**Hand-over after customer visit: compact air cylinder**

The customer supplies automation parts, mostly online, to people who build clamping and pressing fixtures. They want a short double-acting pneumatic cylinder, 40 mm bore and 10 mm stroke (+1/0), about 30,000 a year. Most returns on their present range are for leaks and for rod ends that have worked loose, so those two matter most.

**Work**
- Push 754 N at 0.6 MPa and 1,257 N at 1.0 MPa. Proof pressure is 1.5 MPa.
- Move a steady resistance of 528 N at 0.6 MPa.
- Carry 38 kg, guided by the fixture, and stop it unaided at both ends at 115 mm/s. With 2 kg it must run at 500 mm/s.
- Five million cycles, filtered air, -10 to 70 °C.

**Fit**
- No more than 63 mm across the air connections, 58 mm the other way, and 52 mm long with the rod in.
- 240 g at most, since many ride on moving tooling.
- Four M5 cap screws on a 40 mm square (ISO 15524), fitted from either end with the heads sunk.
- Load fixed by an M8 screw into the rod, which is held with a 14 mm spanner.
- Two R 1/8 fittings, up to 14 mm across, on one side. They may not overhang either end.
- No position sensing now. A later version will use 4 mm round slide-in switches, and the outside should already suit them.

**Money and maker**
The customer will pay 14 euros each from the factory. The maker is a precision machining shop. Tooling money for this bore is 6,000 euros and must also serve later strokes. Hand assembly may take four minutes.

## Design

**What the air and the load ask for**

The bore gives an area of π/4 × 40² = 1,257 mm², so 0.6 MPa pushes with 754 N and 1.0 MPa with 1,257 N. At proof pressure each end of the cylinder must hold 1.5 × 1,257 = 1,885 N. The steady 528 N leaves 226 N for seal friction and acceleration on the way out. On the way back the 16 mm rod takes up part of the area, so the pull is 633 N and only 105 N is left.

The stops are the harder case. A load of 38 kg at 115 mm/s carries ½ × 38 × 0.115² = 0.25 J, and 2 kg at 500 mm/s carries the same. I set the limit at 0.26 J. With a stiff fixture I estimate peaks of about 9 kN going in and 7 kN going out, several times the air load. These forces still have to be measured, but I size the stops and the rod joint by them.

**Fitting two ports into 52 mm**

The usual layout is a tube between two end caps, with a port in each cap. A 1/8 thread is 9.7 mm across, and with 2.5 mm of metal each side a cap is 14.7 mm thick. Two caps, an 8 mm piston, 10.2 mm of travel and 10.5 mm of rod outside come to 58.1 mm. That is too long.

So I put the ports in the side of the barrel, where they overlap the piston and the front closure. The stack from the rear is then a 2 mm recess, a 5.5 mm end wall, the 8 mm piston, 10.2 mm of travel, a 13.5 mm collar and 0.3 mm of sink. The body is 39.5 mm long, and 50 mm with the rod.

The ports sit 8 mm from the rear face and 11 mm from the front. A 14 mm fitting stays 1 mm inside the rear face, and the two fittings have 6.5 mm between them. The threads are 7.4 mm deep, in 9 mm drillings.

A 2.5 mm throat leads from each port into the bore. The piston has a step at its rear, 36 mm across and 2.5 mm long, so the rear throat opens beside it. The front throat opens beside the collar's narrow neck. In service the piston seal never runs over either hole, where the edge would wear it and start a leak. It crosses the front one only at assembly and dismantling. At 500 mm/s the air in a throat moves at (40/2.5)² × 0.5 = 128 m/s, well below the speed of sound.

**One profile for the barrel**

The body holds about 37 cm³ of metal. That is 100 g in aluminium and 290 g in steel, so steel breaks the mass limit by itself. A die casting would need a mould far beyond 6,000 euros, and a new one for most strokes. Milling from solid pays for the whole outline in machine time. An extrusion in 6063-T6 needs one die, and later strokes are only sawn longer. The price and the tooling limit both point to it.

The die forms 48 mm flats, lobes of 6 mm radius around the screw holes, the port boss and eight round switch grooves. The lobes bring the section to 52 mm and leave 1.5 mm outside the 9 mm counterbores. The boss top lies 31 mm from the axis, which makes 57 mm in all. After sawing, the body is bored, drilled, tapped and anodised.

Away from the ports, the thinnest wall under pressure is 2.0 mm, between the 42 mm collar seat and a switch groove. The hoop stress there is 1.5 × 21 / 2.0 = 16 MPa.

**Closing the two ends**

At the rear I could use a second circlip, but it adds a groove and a piece to fit. Instead the bore stops at a solid ledge, 2 mm wide and 4.5 mm thick. The rear wall comes down the bore from the front and its flange lands on that ledge, so air and piston only push it further home. A press fit, 36.08 mm in 36 mm, holds it while the cylinder is vented. A 34 x 1 O-ring does the sealing. After chamfers and radii the ledge bears on about 140 mm²: 13 MPa at proof pressure and some 64 MPa under the estimated blow.

The front has to open for assembly. A collar rests on a step in the bore, and a standard 42 mm circlip keeps it there. The groove's flank has π/4 × (44.5² − 42²) = 170 mm², of which the circlip covers about 155 mm² because of its gap. Proof load gives 12 MPa there and the estimated blow 45 MPa. A screwed collar would need a fine thread in both pieces and something to lock it.

Wall, collar and piston are turned from 6061-T6 bar. The chromed rod runs directly in the anodised collar, over 7.7 mm with 0.02 to 0.07 mm of play. A bronze bush would wear better under side load, but it is another piece to make and press, and the brief says that the fixture guides the load.

**Stops that still let air in**

The piston lands on raised rims, metal to metal. The rear rim is 30 to 36 mm across and strikes the wall close to the ledge, so the wall's middle bends little. The front rim, on the collar, is 18 to 24 mm across. It lies close to the rod, where the load pulls, so the piston is hardly dished.

A closed rim would shut air out of the middle. At the rear only the ring outside the rim's chamfered edge, 35.4 to 40 mm, would see pressure, 272 mm² or 163 N at 0.6 MPa, and the cylinder would start weakly. Two notches across each rim, 0.8 mm deep, let air reach the whole face.

Rubber bumpers would be quieter, but they add pieces and take length. I leave them out.

**A rod that cannot unscrew**

Loose rods are a known cause of returns, so I want no thread between piston and rod. A 12.04 mm spigot is pressed into the piston, and its hollow end is flared over by an orbital riveter. The head is 15 mm across and 1.5 mm high, and it stays 0.5 mm clear of the rear wall.

The rod's weakest section is the ring around the 7 mm cup, 75 mm². The estimated 7 kN gives 93 MPa on average there, with a higher peak at the corner. Going in, the rod's shoulder bears on 75 mm² of the piston, so the estimated 9 kN gives 120 MPa. It also bends the piston between shoulder and rear rim, and that stress must be worked out for five million blows before release. The rod is C45 steel, which can be riveted, ground and hard chromed to 16 mm.

The tip has an M8 thread 13 mm deep and 14 mm flats 8 mm long. With the load in place, flats of 4.5 mm would take only a thin spanner, and ordinary ones are thicker. So the rod stands out 10.5 mm, 3.5 mm more than the short flats would need. The flats run out in 30° ramps, so that the rod seal climbs them at assembly without being cut.

**Seals, assembly and service**

The circlip, two O-rings, the piston seal and the rod seal are bought. The rod seal carries its own wiper. There is no wiring, and the hoses go straight to the two fittings.

1. Press the rear wall, with its O-ring, down onto the ledge.
2. Press and rivet piston and rod, then fit the piston seal.
3. Slide them into the greased bore through a sleeve that covers the circlip groove.
4. Fit the seals to the collar, push it over the rod and spring in the circlip.
5. Test stroke and leakage on every cylinder.

For service the circlip comes out, and collar, piston and rod follow. Piston and rod are replaced together.

**Check against the brief**

- Push: met in theory, 754 N and 1,257 N before seal friction. The 528 N resistance is to be tested.
- Stroke: met as drawn. There are 10.2 mm between the stops, and up to 10.4 mm when the collar moves out against the circlip; 10 to 11 mm are allowed. The five faces that set the stroke, each in a 0.05 mm zone, take off 0.13 mm at most. Each cylinder is gauged.
- Size: met, 57 x 52 x 50 mm against 63 x 58 x 52 mm.
- Mass: about 220 g estimated, to be weighed.
- Proof pressure: low stresses as worked above, to be tested.
- Carrying 38 kg: met in theory, as it weighs 373 N and the pull is 633 N.
- Speed, stopping the two loads, five million cycles without a leak or a loose rod, temperature range: to be tested, once the piston's bending is worked out.
- Screws, M8 thread and fittings: met. The 5.5 mm holes lie on a 40 mm square, with 9 mm counterbores 7 mm deep at both ends, so the heads lie about 2 mm deep.
- Spanner: met. With the load in place it may be up to 8 mm thick, and ordinary ones are usually 6 to 7 mm.
- Switches: the grooves are there. The later version will need room for a magnet, so a longer body.
- Price, tooling and assembly time: not costed or timed. Quotes for 30,000 a year must be held against 14 and 6,000 euros, and a timed trial against four minutes, before release. The single die, the missing bush and the riveted joint serve them.

The weak spots are my own trade-offs. The short guide takes little side load. The root of the riveted end carries every outward blow, and only an endurance test can clear it. The metal stops are noisy, and above 0.26 J the fixture needs its own dampers. Only 0.75 mm remains between the circlip groove and the switch grooves, though outside the pressure seal; its stress under the outward blow is still to be calculated. The front port's floor is 1 mm thick over the collar seat, so its drilling depth must be watched. Both ports must be finished with a flat-ended cutter, as a drill's point would break through into the bore.

design.py (build123d, millimetres) builds the pieces and their assembly, and ends with product, the parts list, where each made piece names the folder of its shop programs. Its other words: bodies: what moves as one, the first standing still; joins: how the copies of a body hold; joints: a tree, each at 0 in the pose drawn; flexible: thin and springy; stops: copies that meet at the end of a range; order: each copy with the way it comes from, and how far; show: about six seconds of the product at work; set: formed after fitting; yearly: how many are made in a year; spec: the ratings, loads, sizes and flows of such a product; drives: what moves each axis; tools: tool points with their payload; tolerances: datums, sizes and fits that matter, by piece.

FILE: design.py
"""Compact double-acting air cylinder, bore 40, stroke 10, through holes, female rod thread."""
from math import radians, tan

from build123d import *


# Ratings
BORE_D = 40
STROKE = 10  # +1.0/0
TRAVEL = STROKE + 0.2  # from stop to stop, so that no cylinder of a lot falls short
PUSH_RATED = 754  # N at 0.6 MPa
PUSH_PEAK = 1257  # N at 1.0 MPa
PUSH_PROOF = 1885  # N at 1.5 MPa

# Chamfers and corners
LEAD_IN = 0.3
EDGE_BREAK = 0.2
ROOT_R = 0.4  # in loaded inside corners

# Fits to ISO 286, on the sizes as drawn. They hold after anodising, and on the rod before chroming.
BORE_FIT = "H9"
GUIDE_FIT = "H8"  # collar seat and rod guide
SLIP_FIT = "h8"  # collar register, piston lands and the rear wall's flange
PRESS_HOLE_FIT = "H7"  # seats of the rear wall and of the rod's spigot
WALL_FIT = "h7"
ROD_FIT = "h6"
SPIGOT_FIT = "h5"
GROOVE_FIT = "h9"  # floors under the piston seal and both gaskets
INNER_GROOVE_FIT = "H10"  # floors behind the rod seal and the circlip

# Body: the extruded section
BODY_L = 29.5 + STROKE
SIDE_W = 48
LOBE_R = 6
LOBE_BLEND_R = 1
BOSS_TOP = 31
BOSS_W = 15
BOSS_ROOT_W = 16.4
SWITCH_D = 4.15  # round groove for 4 mm cylinder switches
SWITCH_MOUTH = 3.05
SWITCH_OUT = 21.8
SWITCH_SPAN = 24.8
SECTION_R = 0.4

# Body: mounting holes to ISO 15524, for ISO 4762 M5 screws from either end
MOUNT_PITCH = 40
MOUNT_D = 5.5
MOUNT_CBORE_D = 9
MOUNT_CBORE_L = 7
MOUNT_SINK_D = 6  # in the counterbore's floor; clears the fillet under the screw's head
MOUNT_SINK_ANGLE = 118

# Body: ports for R 1/8 fittings to ISO 7-1
PORT_D = 9.728
PORT_PITCH = 0.907
PORT_MOUTH_D = 10.4
PORT_Z = (8, BODY_L - 11)
PORT_THREAD_L = 7.4
PORT_DRILL_D = 8.6
PORT_DRILL_L = 9
THROAT_D = 2.5
THROAT_Z = (8.7, BODY_L - 12.5)

# Stop rims on piston and collar: two notches let air reach the whole piston while it lies on a stop
RIM_W = 3
RIM_L = 1
NOTCH_W = 6.35
NOTCH_L = 0.8

# Rear wall: pressed in from the bore's side, so that air and piston push its flange onto a solid ledge of the body
RECESS_D = 41
RECESS_L = 1
WALL_Z = 2
WALL_SEAT_D = 36
WALL_D = WALL_SEAT_D + 0.08  # 0.03 to 0.08 tight; the gasket seals
WALL_PLUG_L = 3.5
WALL_FLANGE_D = BORE_D - 0.1
WALL_FLANGE_T = 2
WALL_T = WALL_PLUG_L + WALL_FLANGE_T
LEDGE_Z = WALL_Z + WALL_PLUG_L
LEDGE_LEAD = 0.4  # 30 degree lead-in for the wall and its gasket
LEDGE_LEAD_L = 0.7

# Wall gasket: O-ring 34 x 1, squeezed 21 to 25%; it passes bore and throats without touching them
WALL_GASKET_D = 34
WALL_GASKET_CORD = 1
WALL_GROOVE_D = WALL_SEAT_D - 1.5
WALL_GROOVE_W = 1.4
WALL_GROOVE_Z = 0.9

# Piston
PISTON_Z = WALL_Z + WALL_T
PISTON_D = BORE_D - 0.2  # 0.2 to 0.3 of play
PISTON_L = 8
PISTON_STEP_D = 36  # clears the rear throat, and strikes the rear wall next to the ledge
PISTON_STEP_L = 2.5
PISTON_ROOM_D = PISTON_STEP_D - 2 * RIM_W
PISTON_GROOVE_D = 32
PISTON_GROOVE_Z = 3.5
PISTON_GROOVE_W = 3
RIVET_ROOM_D = 19
RIVET_ROOM_L = 2

# Piston rod
ROD_Z = PISTON_Z + PISTON_L
ROD_SIZE = 16
ROD_D = ROD_SIZE - 0.06  # as ground; the chrome brings it to 16 f8
ROD_OUT = 10.5
ROD_L = BODY_L + ROD_OUT - ROD_Z
ROD_CHAMFER = 0.8
ROD_CHAMFER_L = 1.4
FLATS_AF = 14  # for a 14 mm spanner
FLATS_L = 8  # an ordinary spanner fits between body and load
FLATS_RAMP = 30  # degrees; the rod seal's lips climb it when the collar goes on
FLATS_ANGLE = 5
ROD_THREAD_D = 8  # M8 x 1.25
ROD_THREAD_PITCH = 1.25
ROD_THREAD_L = 13
ROD_DRILL_D = 6.8
ROD_DRILL_L = 17
ROD_MOUTH_D = 9.2
DRILL_POINT = 140
SPIGOT_HOLE_D = 12
SPIGOT_D = SPIGOT_HOLE_D + 0.04  # ground; 0.014 to 0.04 tight in the reamed hole
SPIGOT_L = PISTON_L - RIVET_ROOM_L

# Rivet: the spigot ends in a cup, whose wall an orbital riveter flares into the piston's countersink and over its edge
CUP_D = 7
CUP_MOUTH_D = 10.4  # as flared
RIVET_D = 15
RIVET_L = 1.5
RIVET_SINK_D = 13.6  # 60 degree countersink
RIVET_SINK_L = 1.4  # the cup reaches to its foot
RIVET_TAIL_L = 2.2  # stands out of the piston before flaring, with the volume of the head

# Circlip to DIN 472, 42 x 1.75, and its groove
SEAT_D = 42
CLIP_GROOVE_D = 44.5
CLIP_GROOVE_W = 1.85
CLIP_Z = BODY_L - 4.7
CLIP_T = 1.75
CLIP_BACK_W = 4.1
CLIP_OFFSET = 0.8
CLIP_GAP = 11.4
CLIP_LUG_R = 16.6
CLIP_LUG_ANGLE = 34
CLIP_RAMP_ANGLE = 47
CLIP_EYE_D = 2.5
CLIP_EYE_R = 19
CLIP_EYE_ANGLE = 26
CLIP_CORNER_R = 1
CLIP_ANGLE = 3

# Collar
COLLAR_Z = ROD_Z + TRAVEL
HUB_SUNK = 0.3
COLLAR_L = BODY_L - HUB_SUNK - COLLAR_Z
COLLAR_D = SEAT_D - 0.05  # slips into its seat as H8/e8, with 0.05 to 0.13 of play
CLIP_ROOM = 0.1  # the collar stays clear of the groove, so that the circlip always seats
COLLAR_FACE = CLIP_Z - CLIP_ROOM - COLLAR_Z
NECK_D = 36  # clears the front throat
NECK_L = 4.3
HUB_D = 28
HUB_ROOT_R = 1.5
HUB_MOUTH_D = 20.5
HUB_LIP_L = 1
ROD_GROOVE_D = 24
ROD_GROOVE_W = 3.5
ROD_GROOVE_Z = COLLAR_L - HUB_LIP_L - ROD_GROOVE_W
COLLAR_RIM_D = 24  # stops the piston next to the rod, so that the blow hardly dishes it
COLLAR_ROOM_D = COLLAR_RIM_D - 2 * RIM_W
SEAT_Z = COLLAR_Z + NECK_L
BORE_LEAD = 0.4  # 20 degree lead-in for the piston seal
BORE_LEAD_L = 1.1

# Collar gasket: O-ring 39 x 1.5, squeezed 20 to 23%
GASKET_D = 39
GASKET_CORD = 1.5
GASKET_GROOVE_D = SEAT_D - 2.3
GASKET_LEAD = 0.4  # 30 degree lead-ins, where the gasket enters the mouth and leaves the circlip groove
GASKET_LEAD_L = 0.7
GASKET_GROOVE_W = 2
GASKET_GROOVE_Z = NECK_L + 1.2

# Piston seal and rod seal, drawn free, so that they reach into what they press on
PISTON_SEAL_W = 2.5
PISTON_SEAL_WAIST = 1.2
PISTON_SEAL_PRESS = 0.4  # on the bore
PISTON_SEAL_HUG = 0.25  # on the groove's floor
LIP_PRESS = 0.35
LIP_T = 0.9
LIP_L = 2
HEEL_GAP = 0.2

ON_BASE = (Align.CENTER, Align.CENTER, Align.MIN)


def half_section(*corners):
    """The sketch to revolve about z, from (diameter, z) corners."""
    with BuildSketch(Plane.XZ) as half:
        with BuildLine():
            Polyline([(d / 2, z) for d, z in corners], close=True)
        make_face()
    return half.sketch


def band(inner_d, outer_d, z, width):
    """The half section of a plain ring, groove or counterbore."""
    return half_section((inner_d, z), (outer_d, z), (outer_d, z + width), (inner_d, z + width))


def rivet_sink(z):
    """The half section of the countersink that the rivet fills, with its mouth at z."""
    return half_section((0, z), (RIVET_SINK_D, z), (SPIGOT_HOLE_D, z + RIVET_SINK_L), (0, z + RIVET_SINK_L))


def rims(builder, *places):
    """The round edges at the given (diameter, z) places."""
    circles = builder.edges().filter_by(GeomType.CIRCLE)
    return [e for e in circles for d, z in places if abs(2 * e.radius - d) + abs(e.arc_center.Z - z) < 1e-3]


def body_section():
    """The outline that the extrusion die forms."""
    side = SIDE_W / 2
    with BuildSketch() as section:
        Rectangle(SIDE_W, SIDE_W)
        with GridLocations(MOUNT_PITCH, MOUNT_PITCH, 2, 2):
            Circle(LOBE_R)
        fillet(section.vertices(), LOBE_BLEND_R)
        Polygon((side, -BOSS_ROOT_W / 2), (BOSS_TOP, -BOSS_W / 2), (BOSS_TOP, BOSS_W / 2), (side, BOSS_ROOT_W / 2), align=None)
        with PolarLocations(SWITCH_OUT, 4), GridLocations(0, SWITCH_SPAN, 1, 2):
            Circle(SWITCH_D / 2, mode=Mode.SUBTRACT)
            Rectangle(SWITCH_D, SWITCH_MOUTH, align=(Align.MIN, Align.CENTER), mode=Mode.SUBTRACT)
        between_lobes = (SWITCH_SPAN + SWITCH_D) / 2
        fillet([v for v in section.vertices() if 1 < min(abs(v.X), abs(v.Y)) < between_lobes], SECTION_R)
    return section.sketch


def make_body():
    boss_face = Plane.YZ.offset(BOSS_TOP)
    with BuildPart() as body:
        extrude(body_section(), BODY_L)

        # Bore, ledge and seat of the rear wall, and the recess behind them
        revolve(half_section((0, 0), (RECESS_D, 0), (RECESS_D, RECESS_L), (WALL_SEAT_D, RECESS_L),
                             (WALL_SEAT_D, LEDGE_Z - LEDGE_LEAD_L), (WALL_SEAT_D + 2 * LEDGE_LEAD, LEDGE_Z),
                             (BORE_D, LEDGE_Z), (BORE_D, BODY_L), (0, BODY_L)), mode=Mode.SUBTRACT)
        fillet(rims(body, (BORE_D, LEDGE_Z)), ROOT_R)
        chamfer(rims(body, (RECESS_D, 0), (WALL_SEAT_D, RECESS_L)), EDGE_BREAK)

        # Collar seat and circlip groove
        revolve(band(0, SEAT_D, SEAT_Z, BODY_L - SEAT_Z), mode=Mode.SUBTRACT)
        revolve(half_section((0, SEAT_Z - BORE_LEAD_L), (BORE_D, SEAT_Z - BORE_LEAD_L),
                             (BORE_D + 2 * BORE_LEAD, SEAT_Z), (0, SEAT_Z)), mode=Mode.SUBTRACT)
        revolve(band(0, CLIP_GROOVE_D, CLIP_Z, CLIP_GROOVE_W), mode=Mode.SUBTRACT)
        for z in (BODY_L, CLIP_Z):
            revolve(half_section((0, z - GASKET_LEAD_L), (SEAT_D, z - GASKET_LEAD_L),
                                 (SEAT_D + 2 * GASKET_LEAD, z), (0, z)), mode=Mode.SUBTRACT)

        # Mounting holes
        with Locations(Plane.XY.offset(BODY_L), -Plane.XY), GridLocations(MOUNT_PITCH, MOUNT_PITCH, 2, 2):
            CounterBoreHole(MOUNT_D / 2, MOUNT_CBORE_D / 2, MOUNT_CBORE_L)
            with Locations((0, 0, -MOUNT_CBORE_L)):
                CounterSinkHole(MOUNT_D / 2, MOUNT_SINK_D / 2, MOUNT_CBORE_L, MOUNT_SINK_ANGLE)
        chamfer(rims(body, (MOUNT_CBORE_D, 0), (MOUNT_CBORE_D, BODY_L)), EDGE_BREAK)

        # Ports and their throats
        with Locations(boss_face), Locations([(0, z) for z in PORT_Z]):
            CounterSinkHole(PORT_D / 2, PORT_MOUTH_D / 2, PORT_THREAD_L, 90)
            Hole(PORT_DRILL_D / 2, PORT_DRILL_L)
        with Locations(boss_face), Locations([(0, z) for z in THROAT_Z]):
            Hole(THROAT_D / 2, BOSS_TOP)
    return body.part


def make_rear_wall():
    with BuildPart() as wall:
        revolve(half_section((0, 0), (WALL_D, 0), (WALL_D, WALL_PLUG_L), (WALL_FLANGE_D, WALL_PLUG_L),
                             (WALL_FLANGE_D, WALL_T), (0, WALL_T)))
        revolve(band(WALL_GROOVE_D, BORE_D, WALL_GROOVE_Z, WALL_GROOVE_W), mode=Mode.SUBTRACT)
        fillet(rims(wall, (WALL_D, WALL_PLUG_L)), ROOT_R)
        chamfer(rims(wall, (WALL_D, 0), (WALL_FLANGE_D, WALL_PLUG_L), (WALL_FLANGE_D, WALL_T)), LEAD_IN)
    return wall.part


def make_piston():
    with BuildPart() as piston:
        revolve(half_section((0, 0), (PISTON_STEP_D, 0), (PISTON_STEP_D, PISTON_STEP_L), (PISTON_D, PISTON_STEP_L),
                             (PISTON_D, PISTON_L), (0, PISTON_L)))
        revolve(band(PISTON_GROOVE_D, BORE_D, PISTON_GROOVE_Z, PISTON_GROOVE_W), mode=Mode.SUBTRACT)
        Hole(SPIGOT_HOLE_D / 2)
        Hole(RIVET_ROOM_D / 2, RIVET_ROOM_L)
        revolve(rivet_sink(RIVET_ROOM_L), mode=Mode.SUBTRACT)
        Hole(PISTON_ROOM_D / 2, RIM_L)
        chamfer(rims(piston, (PISTON_D, PISTON_L), (PISTON_D, PISTON_STEP_L), (PISTON_STEP_D, 0),
                     (SPIGOT_HOLE_D, PISTON_L)), LEAD_IN)
        Box(BORE_D, NOTCH_W, NOTCH_L, align=ON_BASE, mode=Mode.SUBTRACT)
    return piston.part


def make_piston_rod(riveted=True):
    """The origin lies on the shoulder that the piston bears on."""
    point = 1 / (2 * tan(radians(DRILL_POINT / 2)))  # of a drill, in diameters
    drill_end = ROD_L - ROD_DRILL_L
    drill_tip = drill_end - point * ROD_DRILL_D
    flats_end = ROD_L - FLATS_L
    ramp_end = flats_end - (ROD_SIZE - FLATS_AF) / 2 / tan(radians(FLATS_RAMP))
    with BuildPart() as rod:
        revolve(half_section((0, -SPIGOT_L), (SPIGOT_D, -SPIGOT_L), (SPIGOT_D, 0), (ROD_D, 0),
                             (ROD_D, ROD_L - ROD_CHAMFER_L), (ROD_D - 2 * ROD_CHAMFER, ROD_L), (0, ROD_L)))

        # The spigot's end, as a flared head or as the cup that it is formed from
        end_d, end_l, mouth_d = (RIVET_D, RIVET_L, CUP_MOUTH_D) if riveted else (SPIGOT_D, RIVET_TAIL_L, CUP_D)
        end_z, cup_z = -SPIGOT_L - end_l, RIVET_SINK_L - SPIGOT_L
        revolve(band(0, end_d, end_z, end_l))
        if riveted:
            revolve(rivet_sink(-SPIGOT_L))
        revolve(half_section((0, end_z), (mouth_d, end_z), (CUP_D, cup_z), (0, cup_z + point * CUP_D)), mode=Mode.SUBTRACT)
        chamfer(rims(rod, (end_d, end_z)), LEAD_IN)

        # Female thread
        with Locations((0, 0, ROD_L)):
            CounterSinkHole(ROD_THREAD_D / 2, ROD_MOUTH_D / 2, ROD_THREAD_L, 90)
        revolve(half_section((0, drill_tip), (ROD_DRILL_D, drill_end), (ROD_DRILL_D, ROD_L), (0, ROD_L)), mode=Mode.SUBTRACT)

        # Spanner flats, which run out in ramps
        with BuildSketch(Plane.XZ):
            Polygon((FLATS_AF / 2, ROD_L), (FLATS_AF / 2, flats_end), (ROD_SIZE / 2, ramp_end), (ROD_SIZE / 2, ROD_L), align=None)
            mirror(about=Plane.YZ)
        extrude(amount=ROD_SIZE / 2, both=True, mode=Mode.SUBTRACT)
    return rod.part


def make_collar():
    with BuildPart() as collar:
        revolve(half_section((0, 0), (COLLAR_RIM_D, 0), (COLLAR_RIM_D, RIM_L), (NECK_D, RIM_L), (NECK_D, NECK_L),
                             (COLLAR_D, NECK_L), (COLLAR_D, COLLAR_FACE), (HUB_D, COLLAR_FACE), (HUB_D, COLLAR_L), (0, COLLAR_L)))
        fillet(rims(collar, (HUB_D, COLLAR_FACE)), HUB_ROOT_R)

        # Rod guide and seal grooves
        with Locations((0, 0, COLLAR_L)):
            CounterBoreHole(ROD_SIZE / 2, HUB_MOUTH_D / 2, HUB_LIP_L)
        revolve(band(0, ROD_GROOVE_D, ROD_GROOVE_Z, ROD_GROOVE_W), mode=Mode.SUBTRACT)
        revolve(band(GASKET_GROOVE_D, SEAT_D, GASKET_GROOVE_Z, GASKET_GROOVE_W), mode=Mode.SUBTRACT)

        # Air room inside the stop rim, lead-ins, and two notches through the rim
        Hole(COLLAR_ROOM_D / 2, RIM_L)
        chamfer(rims(collar, (COLLAR_RIM_D, 0), (NECK_D, RIM_L), (COLLAR_D, NECK_L), (ROD_SIZE, RIM_L),
                     (HUB_MOUTH_D, COLLAR_L)), LEAD_IN)
        chamfer(rims(collar, (HUB_D, COLLAR_L)), EDGE_BREAK)
        Box(SEAT_D, NOTCH_W, NOTCH_L, align=ON_BASE, mode=Mode.SUBTRACT)
    return collar.part


def make_circlip():
    """As it sits in its groove, with the gap toward +x."""
    outer_r = CLIP_GROOVE_D / 2
    inner_r = outer_r - CLIP_BACK_W + CLIP_OFFSET

    def polar(r, angle):
        return Vector(r, 0).rotate(Axis.Z, angle)

    def at_gap(r):
        return Vector((r ** 2 - (CLIP_GAP / 2) ** 2) ** 0.5, CLIP_GAP / 2)

    inner_centre = Vector(CLIP_OFFSET, 0)
    lug_tip, lug_heel = at_gap(CLIP_LUG_R), polar(CLIP_LUG_R, CLIP_LUG_ANGLE)
    ramp_end = inner_centre + polar(inner_r, CLIP_RAMP_ANGLE)
    with BuildPart() as clip:
        with BuildSketch() as half:
            with BuildLine():
                outer = ThreePointArc((-outer_r, 0), (0, outer_r), at_gap(outer_r))
                Polyline(outer @ 1, lug_tip, lug_heel, ramp_end)
                inner = ThreePointArc(ramp_end, inner_centre + (0, inner_r), inner_centre - (inner_r, 0))
                Line(inner @ 1, outer @ 0)
            make_face()
            fillet([half.vertices().sort_by_distance(p)[0] for p in (lug_tip, lug_heel, ramp_end)], CLIP_CORNER_R)
            with Locations(polar(CLIP_EYE_R, CLIP_EYE_ANGLE)):
                Circle(CLIP_EYE_D / 2, mode=Mode.SUBTRACT)
            mirror(about=Plane.XZ)
        extrude(amount=CLIP_T)
    return clip.part


def make_gasket():
    with BuildPart() as gasket:
        Torus((GASKET_D + GASKET_CORD) / 2, GASKET_CORD / 2)
    return gasket.part


def make_wall_gasket():
    with BuildPart() as gasket:
        Torus((WALL_GASKET_D + WALL_GASKET_CORD) / 2, WALL_GASKET_CORD / 2)
    return gasket.part


def make_piston_seal():
    """Seals both ways with a round crown on a thin waist. Its middle plane is z = 0."""
    root_r, crown_r = PISTON_GROOVE_D / 2 - PISTON_SEAL_HUG, BORE_D / 2 + PISTON_SEAL_PRESS
    with BuildPart() as seal:
        with BuildSketch(Plane.XZ) as half:
            with Locations(((root_r + crown_r) / 2, 0)):
                Rectangle(crown_r - root_r, PISTON_SEAL_W)
                with GridLocations(0, PISTON_SEAL_W, 1, 2):
                    Circle((PISTON_SEAL_W - PISTON_SEAL_WAIST) / 2, mode=Mode.SUBTRACT)
            fillet(half.vertices().group_by(Axis.X)[-1], 0.45 * PISTON_SEAL_W)
        revolve()
    return seal.part


def make_rod_seal():
    """Two pressure lips that face the piston, and a wiper lip in the collar's mouth."""
    lip_d, back_d = ROD_SIZE - 2 * LIP_PRESS, ROD_GROOVE_D + 2 * LIP_PRESS
    heel_d, middle_d = ROD_SIZE + 2 * HEEL_GAP, (ROD_SIZE + ROD_GROOVE_D) / 2
    face, top = ROD_GROOVE_W + HUB_LIP_L - EDGE_BREAK, ROD_GROOVE_W + HUB_LIP_L + LIP_T / 2
    with BuildPart() as seal:
        revolve(half_section((heel_d, 0), (ROD_GROOVE_D, 0), (back_d, LIP_T), (ROD_GROOVE_D, LIP_L),
                             (ROD_GROOVE_D, ROD_GROOVE_W), (HUB_MOUTH_D, ROD_GROOVE_W), (HUB_MOUTH_D, face),
                             (heel_d + 2 * LIP_T, face), (lip_d + 2 * LIP_T, top), (lip_d, top),
                             (heel_d, ROD_GROOVE_W), (heel_d, LIP_L), (lip_d, LIP_T)))
        revolve(half_section((heel_d + 2 * LIP_T, 0), (ROD_GROOVE_D - 2 * LIP_T, 0), (middle_d + LIP_T / 2, LIP_L),
                             (middle_d - LIP_T / 2, LIP_L)), mode=Mode.SUBTRACT)
    return seal.part


if __name__ == "__main__":
    assembly = Compound(children=[
        Location((0, 0, 0)) * make_body(),  # Body-1
        Location((0, 0, WALL_Z)) * make_rear_wall(),  # Rear wall-1
        Location((0, 0, WALL_Z + WALL_GROOVE_Z + WALL_GROOVE_W / 2)) * make_wall_gasket(),  # Wall gasket-1
        Location((0, 0, PISTON_Z)) * make_piston(),  # Piston-1
        Location((0, 0, PISTON_Z + PISTON_GROOVE_Z + PISTON_GROOVE_W / 2)) * make_piston_seal(),  # Piston seal-1
        Location((0, 0, ROD_Z), (0, 0, FLATS_ANGLE)) * make_piston_rod(),  # Piston rod-1
        Location((0, 0, COLLAR_Z)) * make_collar(),  # Collar-1
        Location((0, 0, COLLAR_Z + GASKET_GROOVE_Z + GASKET_GROOVE_W / 2)) * make_gasket(),  # Collar gasket-1
        Location((0, 0, COLLAR_Z + ROD_GROOVE_Z)) * make_rod_seal(),  # Rod seal-1
        Location((0, 0, CLIP_Z), (0, 0, CLIP_ANGLE)) * make_circlip(),  # Circlip-1
    ])

ROD_TIP = [0, 0, ROD_Z + ROD_L]
STEP_R = (BORE_D + SEAT_D) / 4  # on the step that carries the collar
LEDGE_R = (BORE_D + WALL_SEAT_D) / 4  # on the ledge that carries the rear wall
RIM_R = (PISTON_STEP_D - RIM_W) / 2  # on the piston's stop rim
FLANK_R = (SEAT_D + CLIP_GROOVE_D) / 4  # on the flanks of the circlip groove

# Supply: filtered air at 0.05 to 1.0 MPa from the host machine's 5/2 valve. The rear port extends the rod and the
# front port retracts it. This version has no magnet, switch, board or cable.
product = {
    "name": "Compact pneumatic cylinder, double acting, bore 40, stroke 10",
    "yearly": 30000,
    "pieces": {
        "Body": {"folder": "body", "material": "aluminium 6063-T6", "finish": "anodised aluminium"},
        "Rear wall": {"folder": "rear_wall", "material": "aluminium 6061-T6", "finish": "anodised aluminium"},
        "Piston": {"folder": "piston", "material": "aluminium 6061-T6", "finish": "aluminium"},  # clear trivalent passivation
        "Piston rod": {"folder": "piston_rod", "material": "steel C45", "finish": "steel", "set": True},  # grey hard chrome
        "Collar": {"folder": "collar", "material": "aluminium 6061-T6", "finish": "anodised aluminium"},
        "Circlip": {"bought": "internal circlip DIN 472 42 x 1.75, phosphated", "material": "spring steel",
                    "finish": "steel", "grams": 5.4, "flexible": True},
        "Collar gasket": {"bought": f"ORING {GASKET_D}x{GASKET_CORD}", "material": "rubber NBR", "finish": "black rubber"},
        "Wall gasket": {"bought": f"ORING {WALL_GASKET_D}x{WALL_GASKET_CORD}", "material": "rubber NBR", "finish": "black rubber"},
        "Piston seal": {"bought": "double-acting pneumatic piston seal for groove 40 x 32 x 3, NBR 80 Shore A, 1.2 MPa",
                        "material": "rubber NBR", "finish": "black rubber", "grams": 1.4},
        "Rod seal": {"bought": "pneumatic rod lip seal with wiper for groove 16 x 24 x 3.5, NBR 80 Shore A, 1 MPa",
                     "material": "rubber NBR", "finish": "black rubber", "grams": 1.1},
    },
    "bodies": {
        "barrel": ["Body-1", "Rear wall-1", "Wall gasket-1", "Collar-1", "Collar gasket-1", "Rod seal-1", "Circlip-1"],
        "ram": ["Piston rod-1", "Piston-1", "Piston seal-1"],
    },
    "joins": [
        ["Rear wall-1", "Body-1", "press"],
        ["Piston rod-1", "Piston-1", "press"],
        ["Piston rod-1", "Piston-1", "stake"],
        ["Circlip-1", "Body-1", "snap"],  # closed with pliers and let go into its groove
    ],
    "joints": [  # air drives the slide; the round rod and piston are free to spin
        {"name": "rod", "type": "turn-slide", "on": "barrel", "moves": "ram", "at": [0, 0, SEAT_Z], "axis": [0, 0, 1],
         "range": [0, TRAVEL]},
    ],
    "stops": [
        {"joint": "rod.slide", "at": 0, "between": ["Piston-1", "Rear wall-1"]},
        {"joint": "rod.slide", "at": TRAVEL, "between": ["Piston-1", "Collar-1"]},
    ],
    "drives": [  # these are the pushes; the rod pulls with 633 and 1056 N
        {"joint": "rod.slide", "by": ["Body-1", "Piston-1"], "rated": PUSH_RATED, "peak": PUSH_PEAK, "speed": 500, "brake": False},
    ],
    # Half of the rated push, along the rod and guided by the host machine. The stops take 0.26 J: 38 kg at 115 mm/s, 2 kg at 500.
    "tools": [{"on": "Piston rod-1", "at": ROD_TIP, "payload_kg": 38}],
    "order": [
        {"put": ["Body-1"]},
        {"group": "bottom", "steps": [
            {"put": ["Rear wall-1"]},
            {"put": ["Wall gasket-1"], "from": [0, 0, -1], "travel": 10},
        ]},
        {"put": ["@bottom"], "from": [0, 0, 1], "travel": 45},  # carried down the bore on the press's vacuum mandrel
        {"group": "ram", "steps": [
            {"put": ["Piston rod-1"]},
            {"put": ["Piston-1"], "from": [0, 0, -1], "travel": 20},
            {"put": ["Piston seal-1"], "from": [0, 0, -1], "travel": 20},
        ]},
        {"put": ["@ram"], "from": [0, 0, 1], "travel": 45},
        {"group": "gland", "steps": [
            {"put": ["Collar-1"]},
            {"put": ["Rod seal-1"], "from": [0, 0, 1], "travel": 15},
            {"put": ["Collar gasket-1"], "from": [0, 0, -1], "travel": 15},
        ]},
        {"put": ["@gland"], "from": [0, 0, 1], "travel": 30},
        {"put": ["Circlip-1"], "from": [0, 0, 1], "travel": 20},
    ],
    "show": [
        {"move": {"rod.slide": TRAVEL}, "seconds": 1.5},
        {"move": {"rod.slide": TRAVEL}, "seconds": 0.8},
        {"move": {"rod.slide": 0}, "seconds": 1.5},
        {"move": {"rod.slide": TRAVEL}, "seconds": 0.5},
        {"move": {"rod.slide": 0}, "seconds": 0.5},
        {"move": {"rod.slide": TRAVEL}, "seconds": 0.5},
        {"move": {"rod.slide": 0}, "seconds": 0.5},
    ],
    "tolerances": {
        "Body": {"general": "ISO 2768-mK", "datums": [[BOSS_TOP - 3, 0, BODY_L], [-SEAT_D / 2, 0, SEAT_Z + 2]], "features": [
            {"at": [-SEAT_D / 2, 0, SEAT_Z + 2], "size": GUIDE_FIT, "ra": 0.8},
            {"at": [-BORE_D / 2, 0, BODY_L / 2], "size": BORE_FIT, "position": 0.03, "ra": 0.4},
            {"at": [-WALL_SEAT_D / 2, 0, WALL_Z + 1], "size": PRESS_HOLE_FIT, "position": 0.03, "ra": 0.8},
            {"at": [-CLIP_GROOVE_D / 2, 0, CLIP_Z + CLIP_GROOVE_W / 2], "size": INNER_GROOVE_FIT},
            {"at": [-LEDGE_R, 0, LEDGE_Z], "place": 0.05},
            {"at": [-STEP_R, 0, SEAT_Z], "place": 0.05},
            {"at": [-FLANK_R, 0, CLIP_Z], "place": 0.04},
            {"at": [-FLANK_R, 0, CLIP_Z + CLIP_GROOVE_W], "place": 0.04}]},
        "Rear wall": {"general": "ISO 2768-mK", "datums": [[0, RIM_R, WALL_T], [WALL_D / 2, 0, 2 * LEAD_IN]], "features": [
            {"at": [WALL_D / 2, 0, WALL_PLUG_L - 2 * ROOT_R], "size": WALL_FIT, "ra": 0.8},
            {"at": [WALL_D / 2, 0, 2 * LEAD_IN], "size": WALL_FIT, "ra": 0.8},
            {"at": [WALL_GROOVE_D / 2, 0, WALL_GROOVE_Z + WALL_GROOVE_W / 2], "size": GROOVE_FIT, "position": 0.03, "ra": 1.6},
            {"at": [WALL_FLANGE_D / 2, 0, WALL_T - WALL_FLANGE_T / 2], "size": SLIP_FIT, "position": 0.03},
            {"at": [LEDGE_R, 0, WALL_PLUG_L], "place": 0.05}]},
        "Collar": {"general": "ISO 2768-mK", "datums": [[STEP_R, 0, NECK_L], [COLLAR_D / 2, 0, COLLAR_FACE - 1]], "features": [
            {"at": [COLLAR_D / 2, 0, COLLAR_FACE - 1], "size": SLIP_FIT},
            {"at": [COLLAR_D / 2, 0, GASKET_GROOVE_Z - LEAD_IN], "size": SLIP_FIT},
            {"at": [GASKET_GROOVE_D / 2, 0, GASKET_GROOVE_Z + GASKET_GROOVE_W / 2], "size": GROOVE_FIT, "position": 0.03, "ra": 1.6},
            {"at": [0, (COLLAR_RIM_D - RIM_W) / 2, 0], "place": 0.05},
            {"at": [CLIP_EYE_R, 0, COLLAR_FACE], "place": 0.05},
            {"at": [ROD_SIZE / 2, 0, NECK_L], "size": GUIDE_FIT, "position": 0.03, "ra": 0.8},
            {"at": [ROD_GROOVE_D / 2, 0, ROD_GROOVE_Z + ROD_GROOVE_W / 2], "size": INNER_GROOVE_FIT, "position": 0.05, "ra": 1.6}]},
        "Piston": {"general": "ISO 2768-mK", "datums": [[0, RIM_R, 0], [SPIGOT_HOLE_D / 2, 0, PISTON_L / 2]], "features": [
            {"at": [SPIGOT_HOLE_D / 2, 0, PISTON_L / 2], "size": PRESS_HOLE_FIT, "ra": 0.8},
            {"at": [PISTON_D / 2, 0, PISTON_L - 1], "size": SLIP_FIT, "position": 0.03, "ra": 0.8},
            {"at": [PISTON_D / 2, 0, PISTON_GROOVE_Z - LEAD_IN], "size": SLIP_FIT, "position": 0.03, "ra": 0.8},
            {"at": [PISTON_GROOVE_D / 2, 0, PISTON_GROOVE_Z + PISTON_GROOVE_W / 2], "size": GROOVE_FIT, "position": 0.05, "ra": 1.6},
            {"at": [PISTON_ROOM_D / 2, 0, PISTON_L], "place": 0.05}]},
        "Piston rod": {"general": "ISO 2768-mK", "datums": [[(ROD_D + SPIGOT_D) / 4, 0, 0], [ROD_D / 2, 0, ROD_L / 2]], "features": [
            {"at": [ROD_D / 2, 0, ROD_L / 2], "size": ROD_FIT, "ra": 0.2},
            {"at": [SPIGOT_D / 2, 0, -SPIGOT_L / 2], "size": SPIGOT_FIT, "position": 0.02, "ra": 0.4}]},
    },
    "spec": {
        "size": [57, 52, 50],
        "grams": 220,
        "celsius": [-10, 70],
        "mates": [["Body-1", "G1/8"], ["Body-1", f"holes {MOUNT_PITCH}"], ["Piston rod-1", "M8"]],
        # A moving load takes 70% of the rated push at most.
        "work": [{"drive": "rod.slide", "by": "fluid", "out": "rod.slide", "travel": STROKE, "newtons": 528, "rated": PUSH_RATED}],
        "loads": [
            {"in": "Body-1", "bar": 15},
            {"on": "Collar-1", "newtons": PUSH_PROOF, "way": [0, 0, 1]},
            {"on": "Rear wall-1", "newtons": PUSH_PROOF, "way": [0, 0, -1]},
            {"on": "Piston rod-1", "newtons": PUSH_PEAK, "way": [0, 0, -1], "at": ROD_TIP},
        ],
        "flows": [
            {"of": "air", "bar": 10, "in": [BOSS_TOP - 1, 0, PORT_Z[0]], "bore": THROAT_D,
             "out": [-(BORE_D + PISTON_STEP_D) / 4, 0, THROAT_Z[0]]},
            {"of": "air", "bar": 10, "in": [BOSS_TOP - 1, 0, PORT_Z[1]], "bore": THROAT_D,
             "out": [-(BORE_D + NECK_D) / 4, 0, THROAT_Z[1]]},
        ],
    },
}
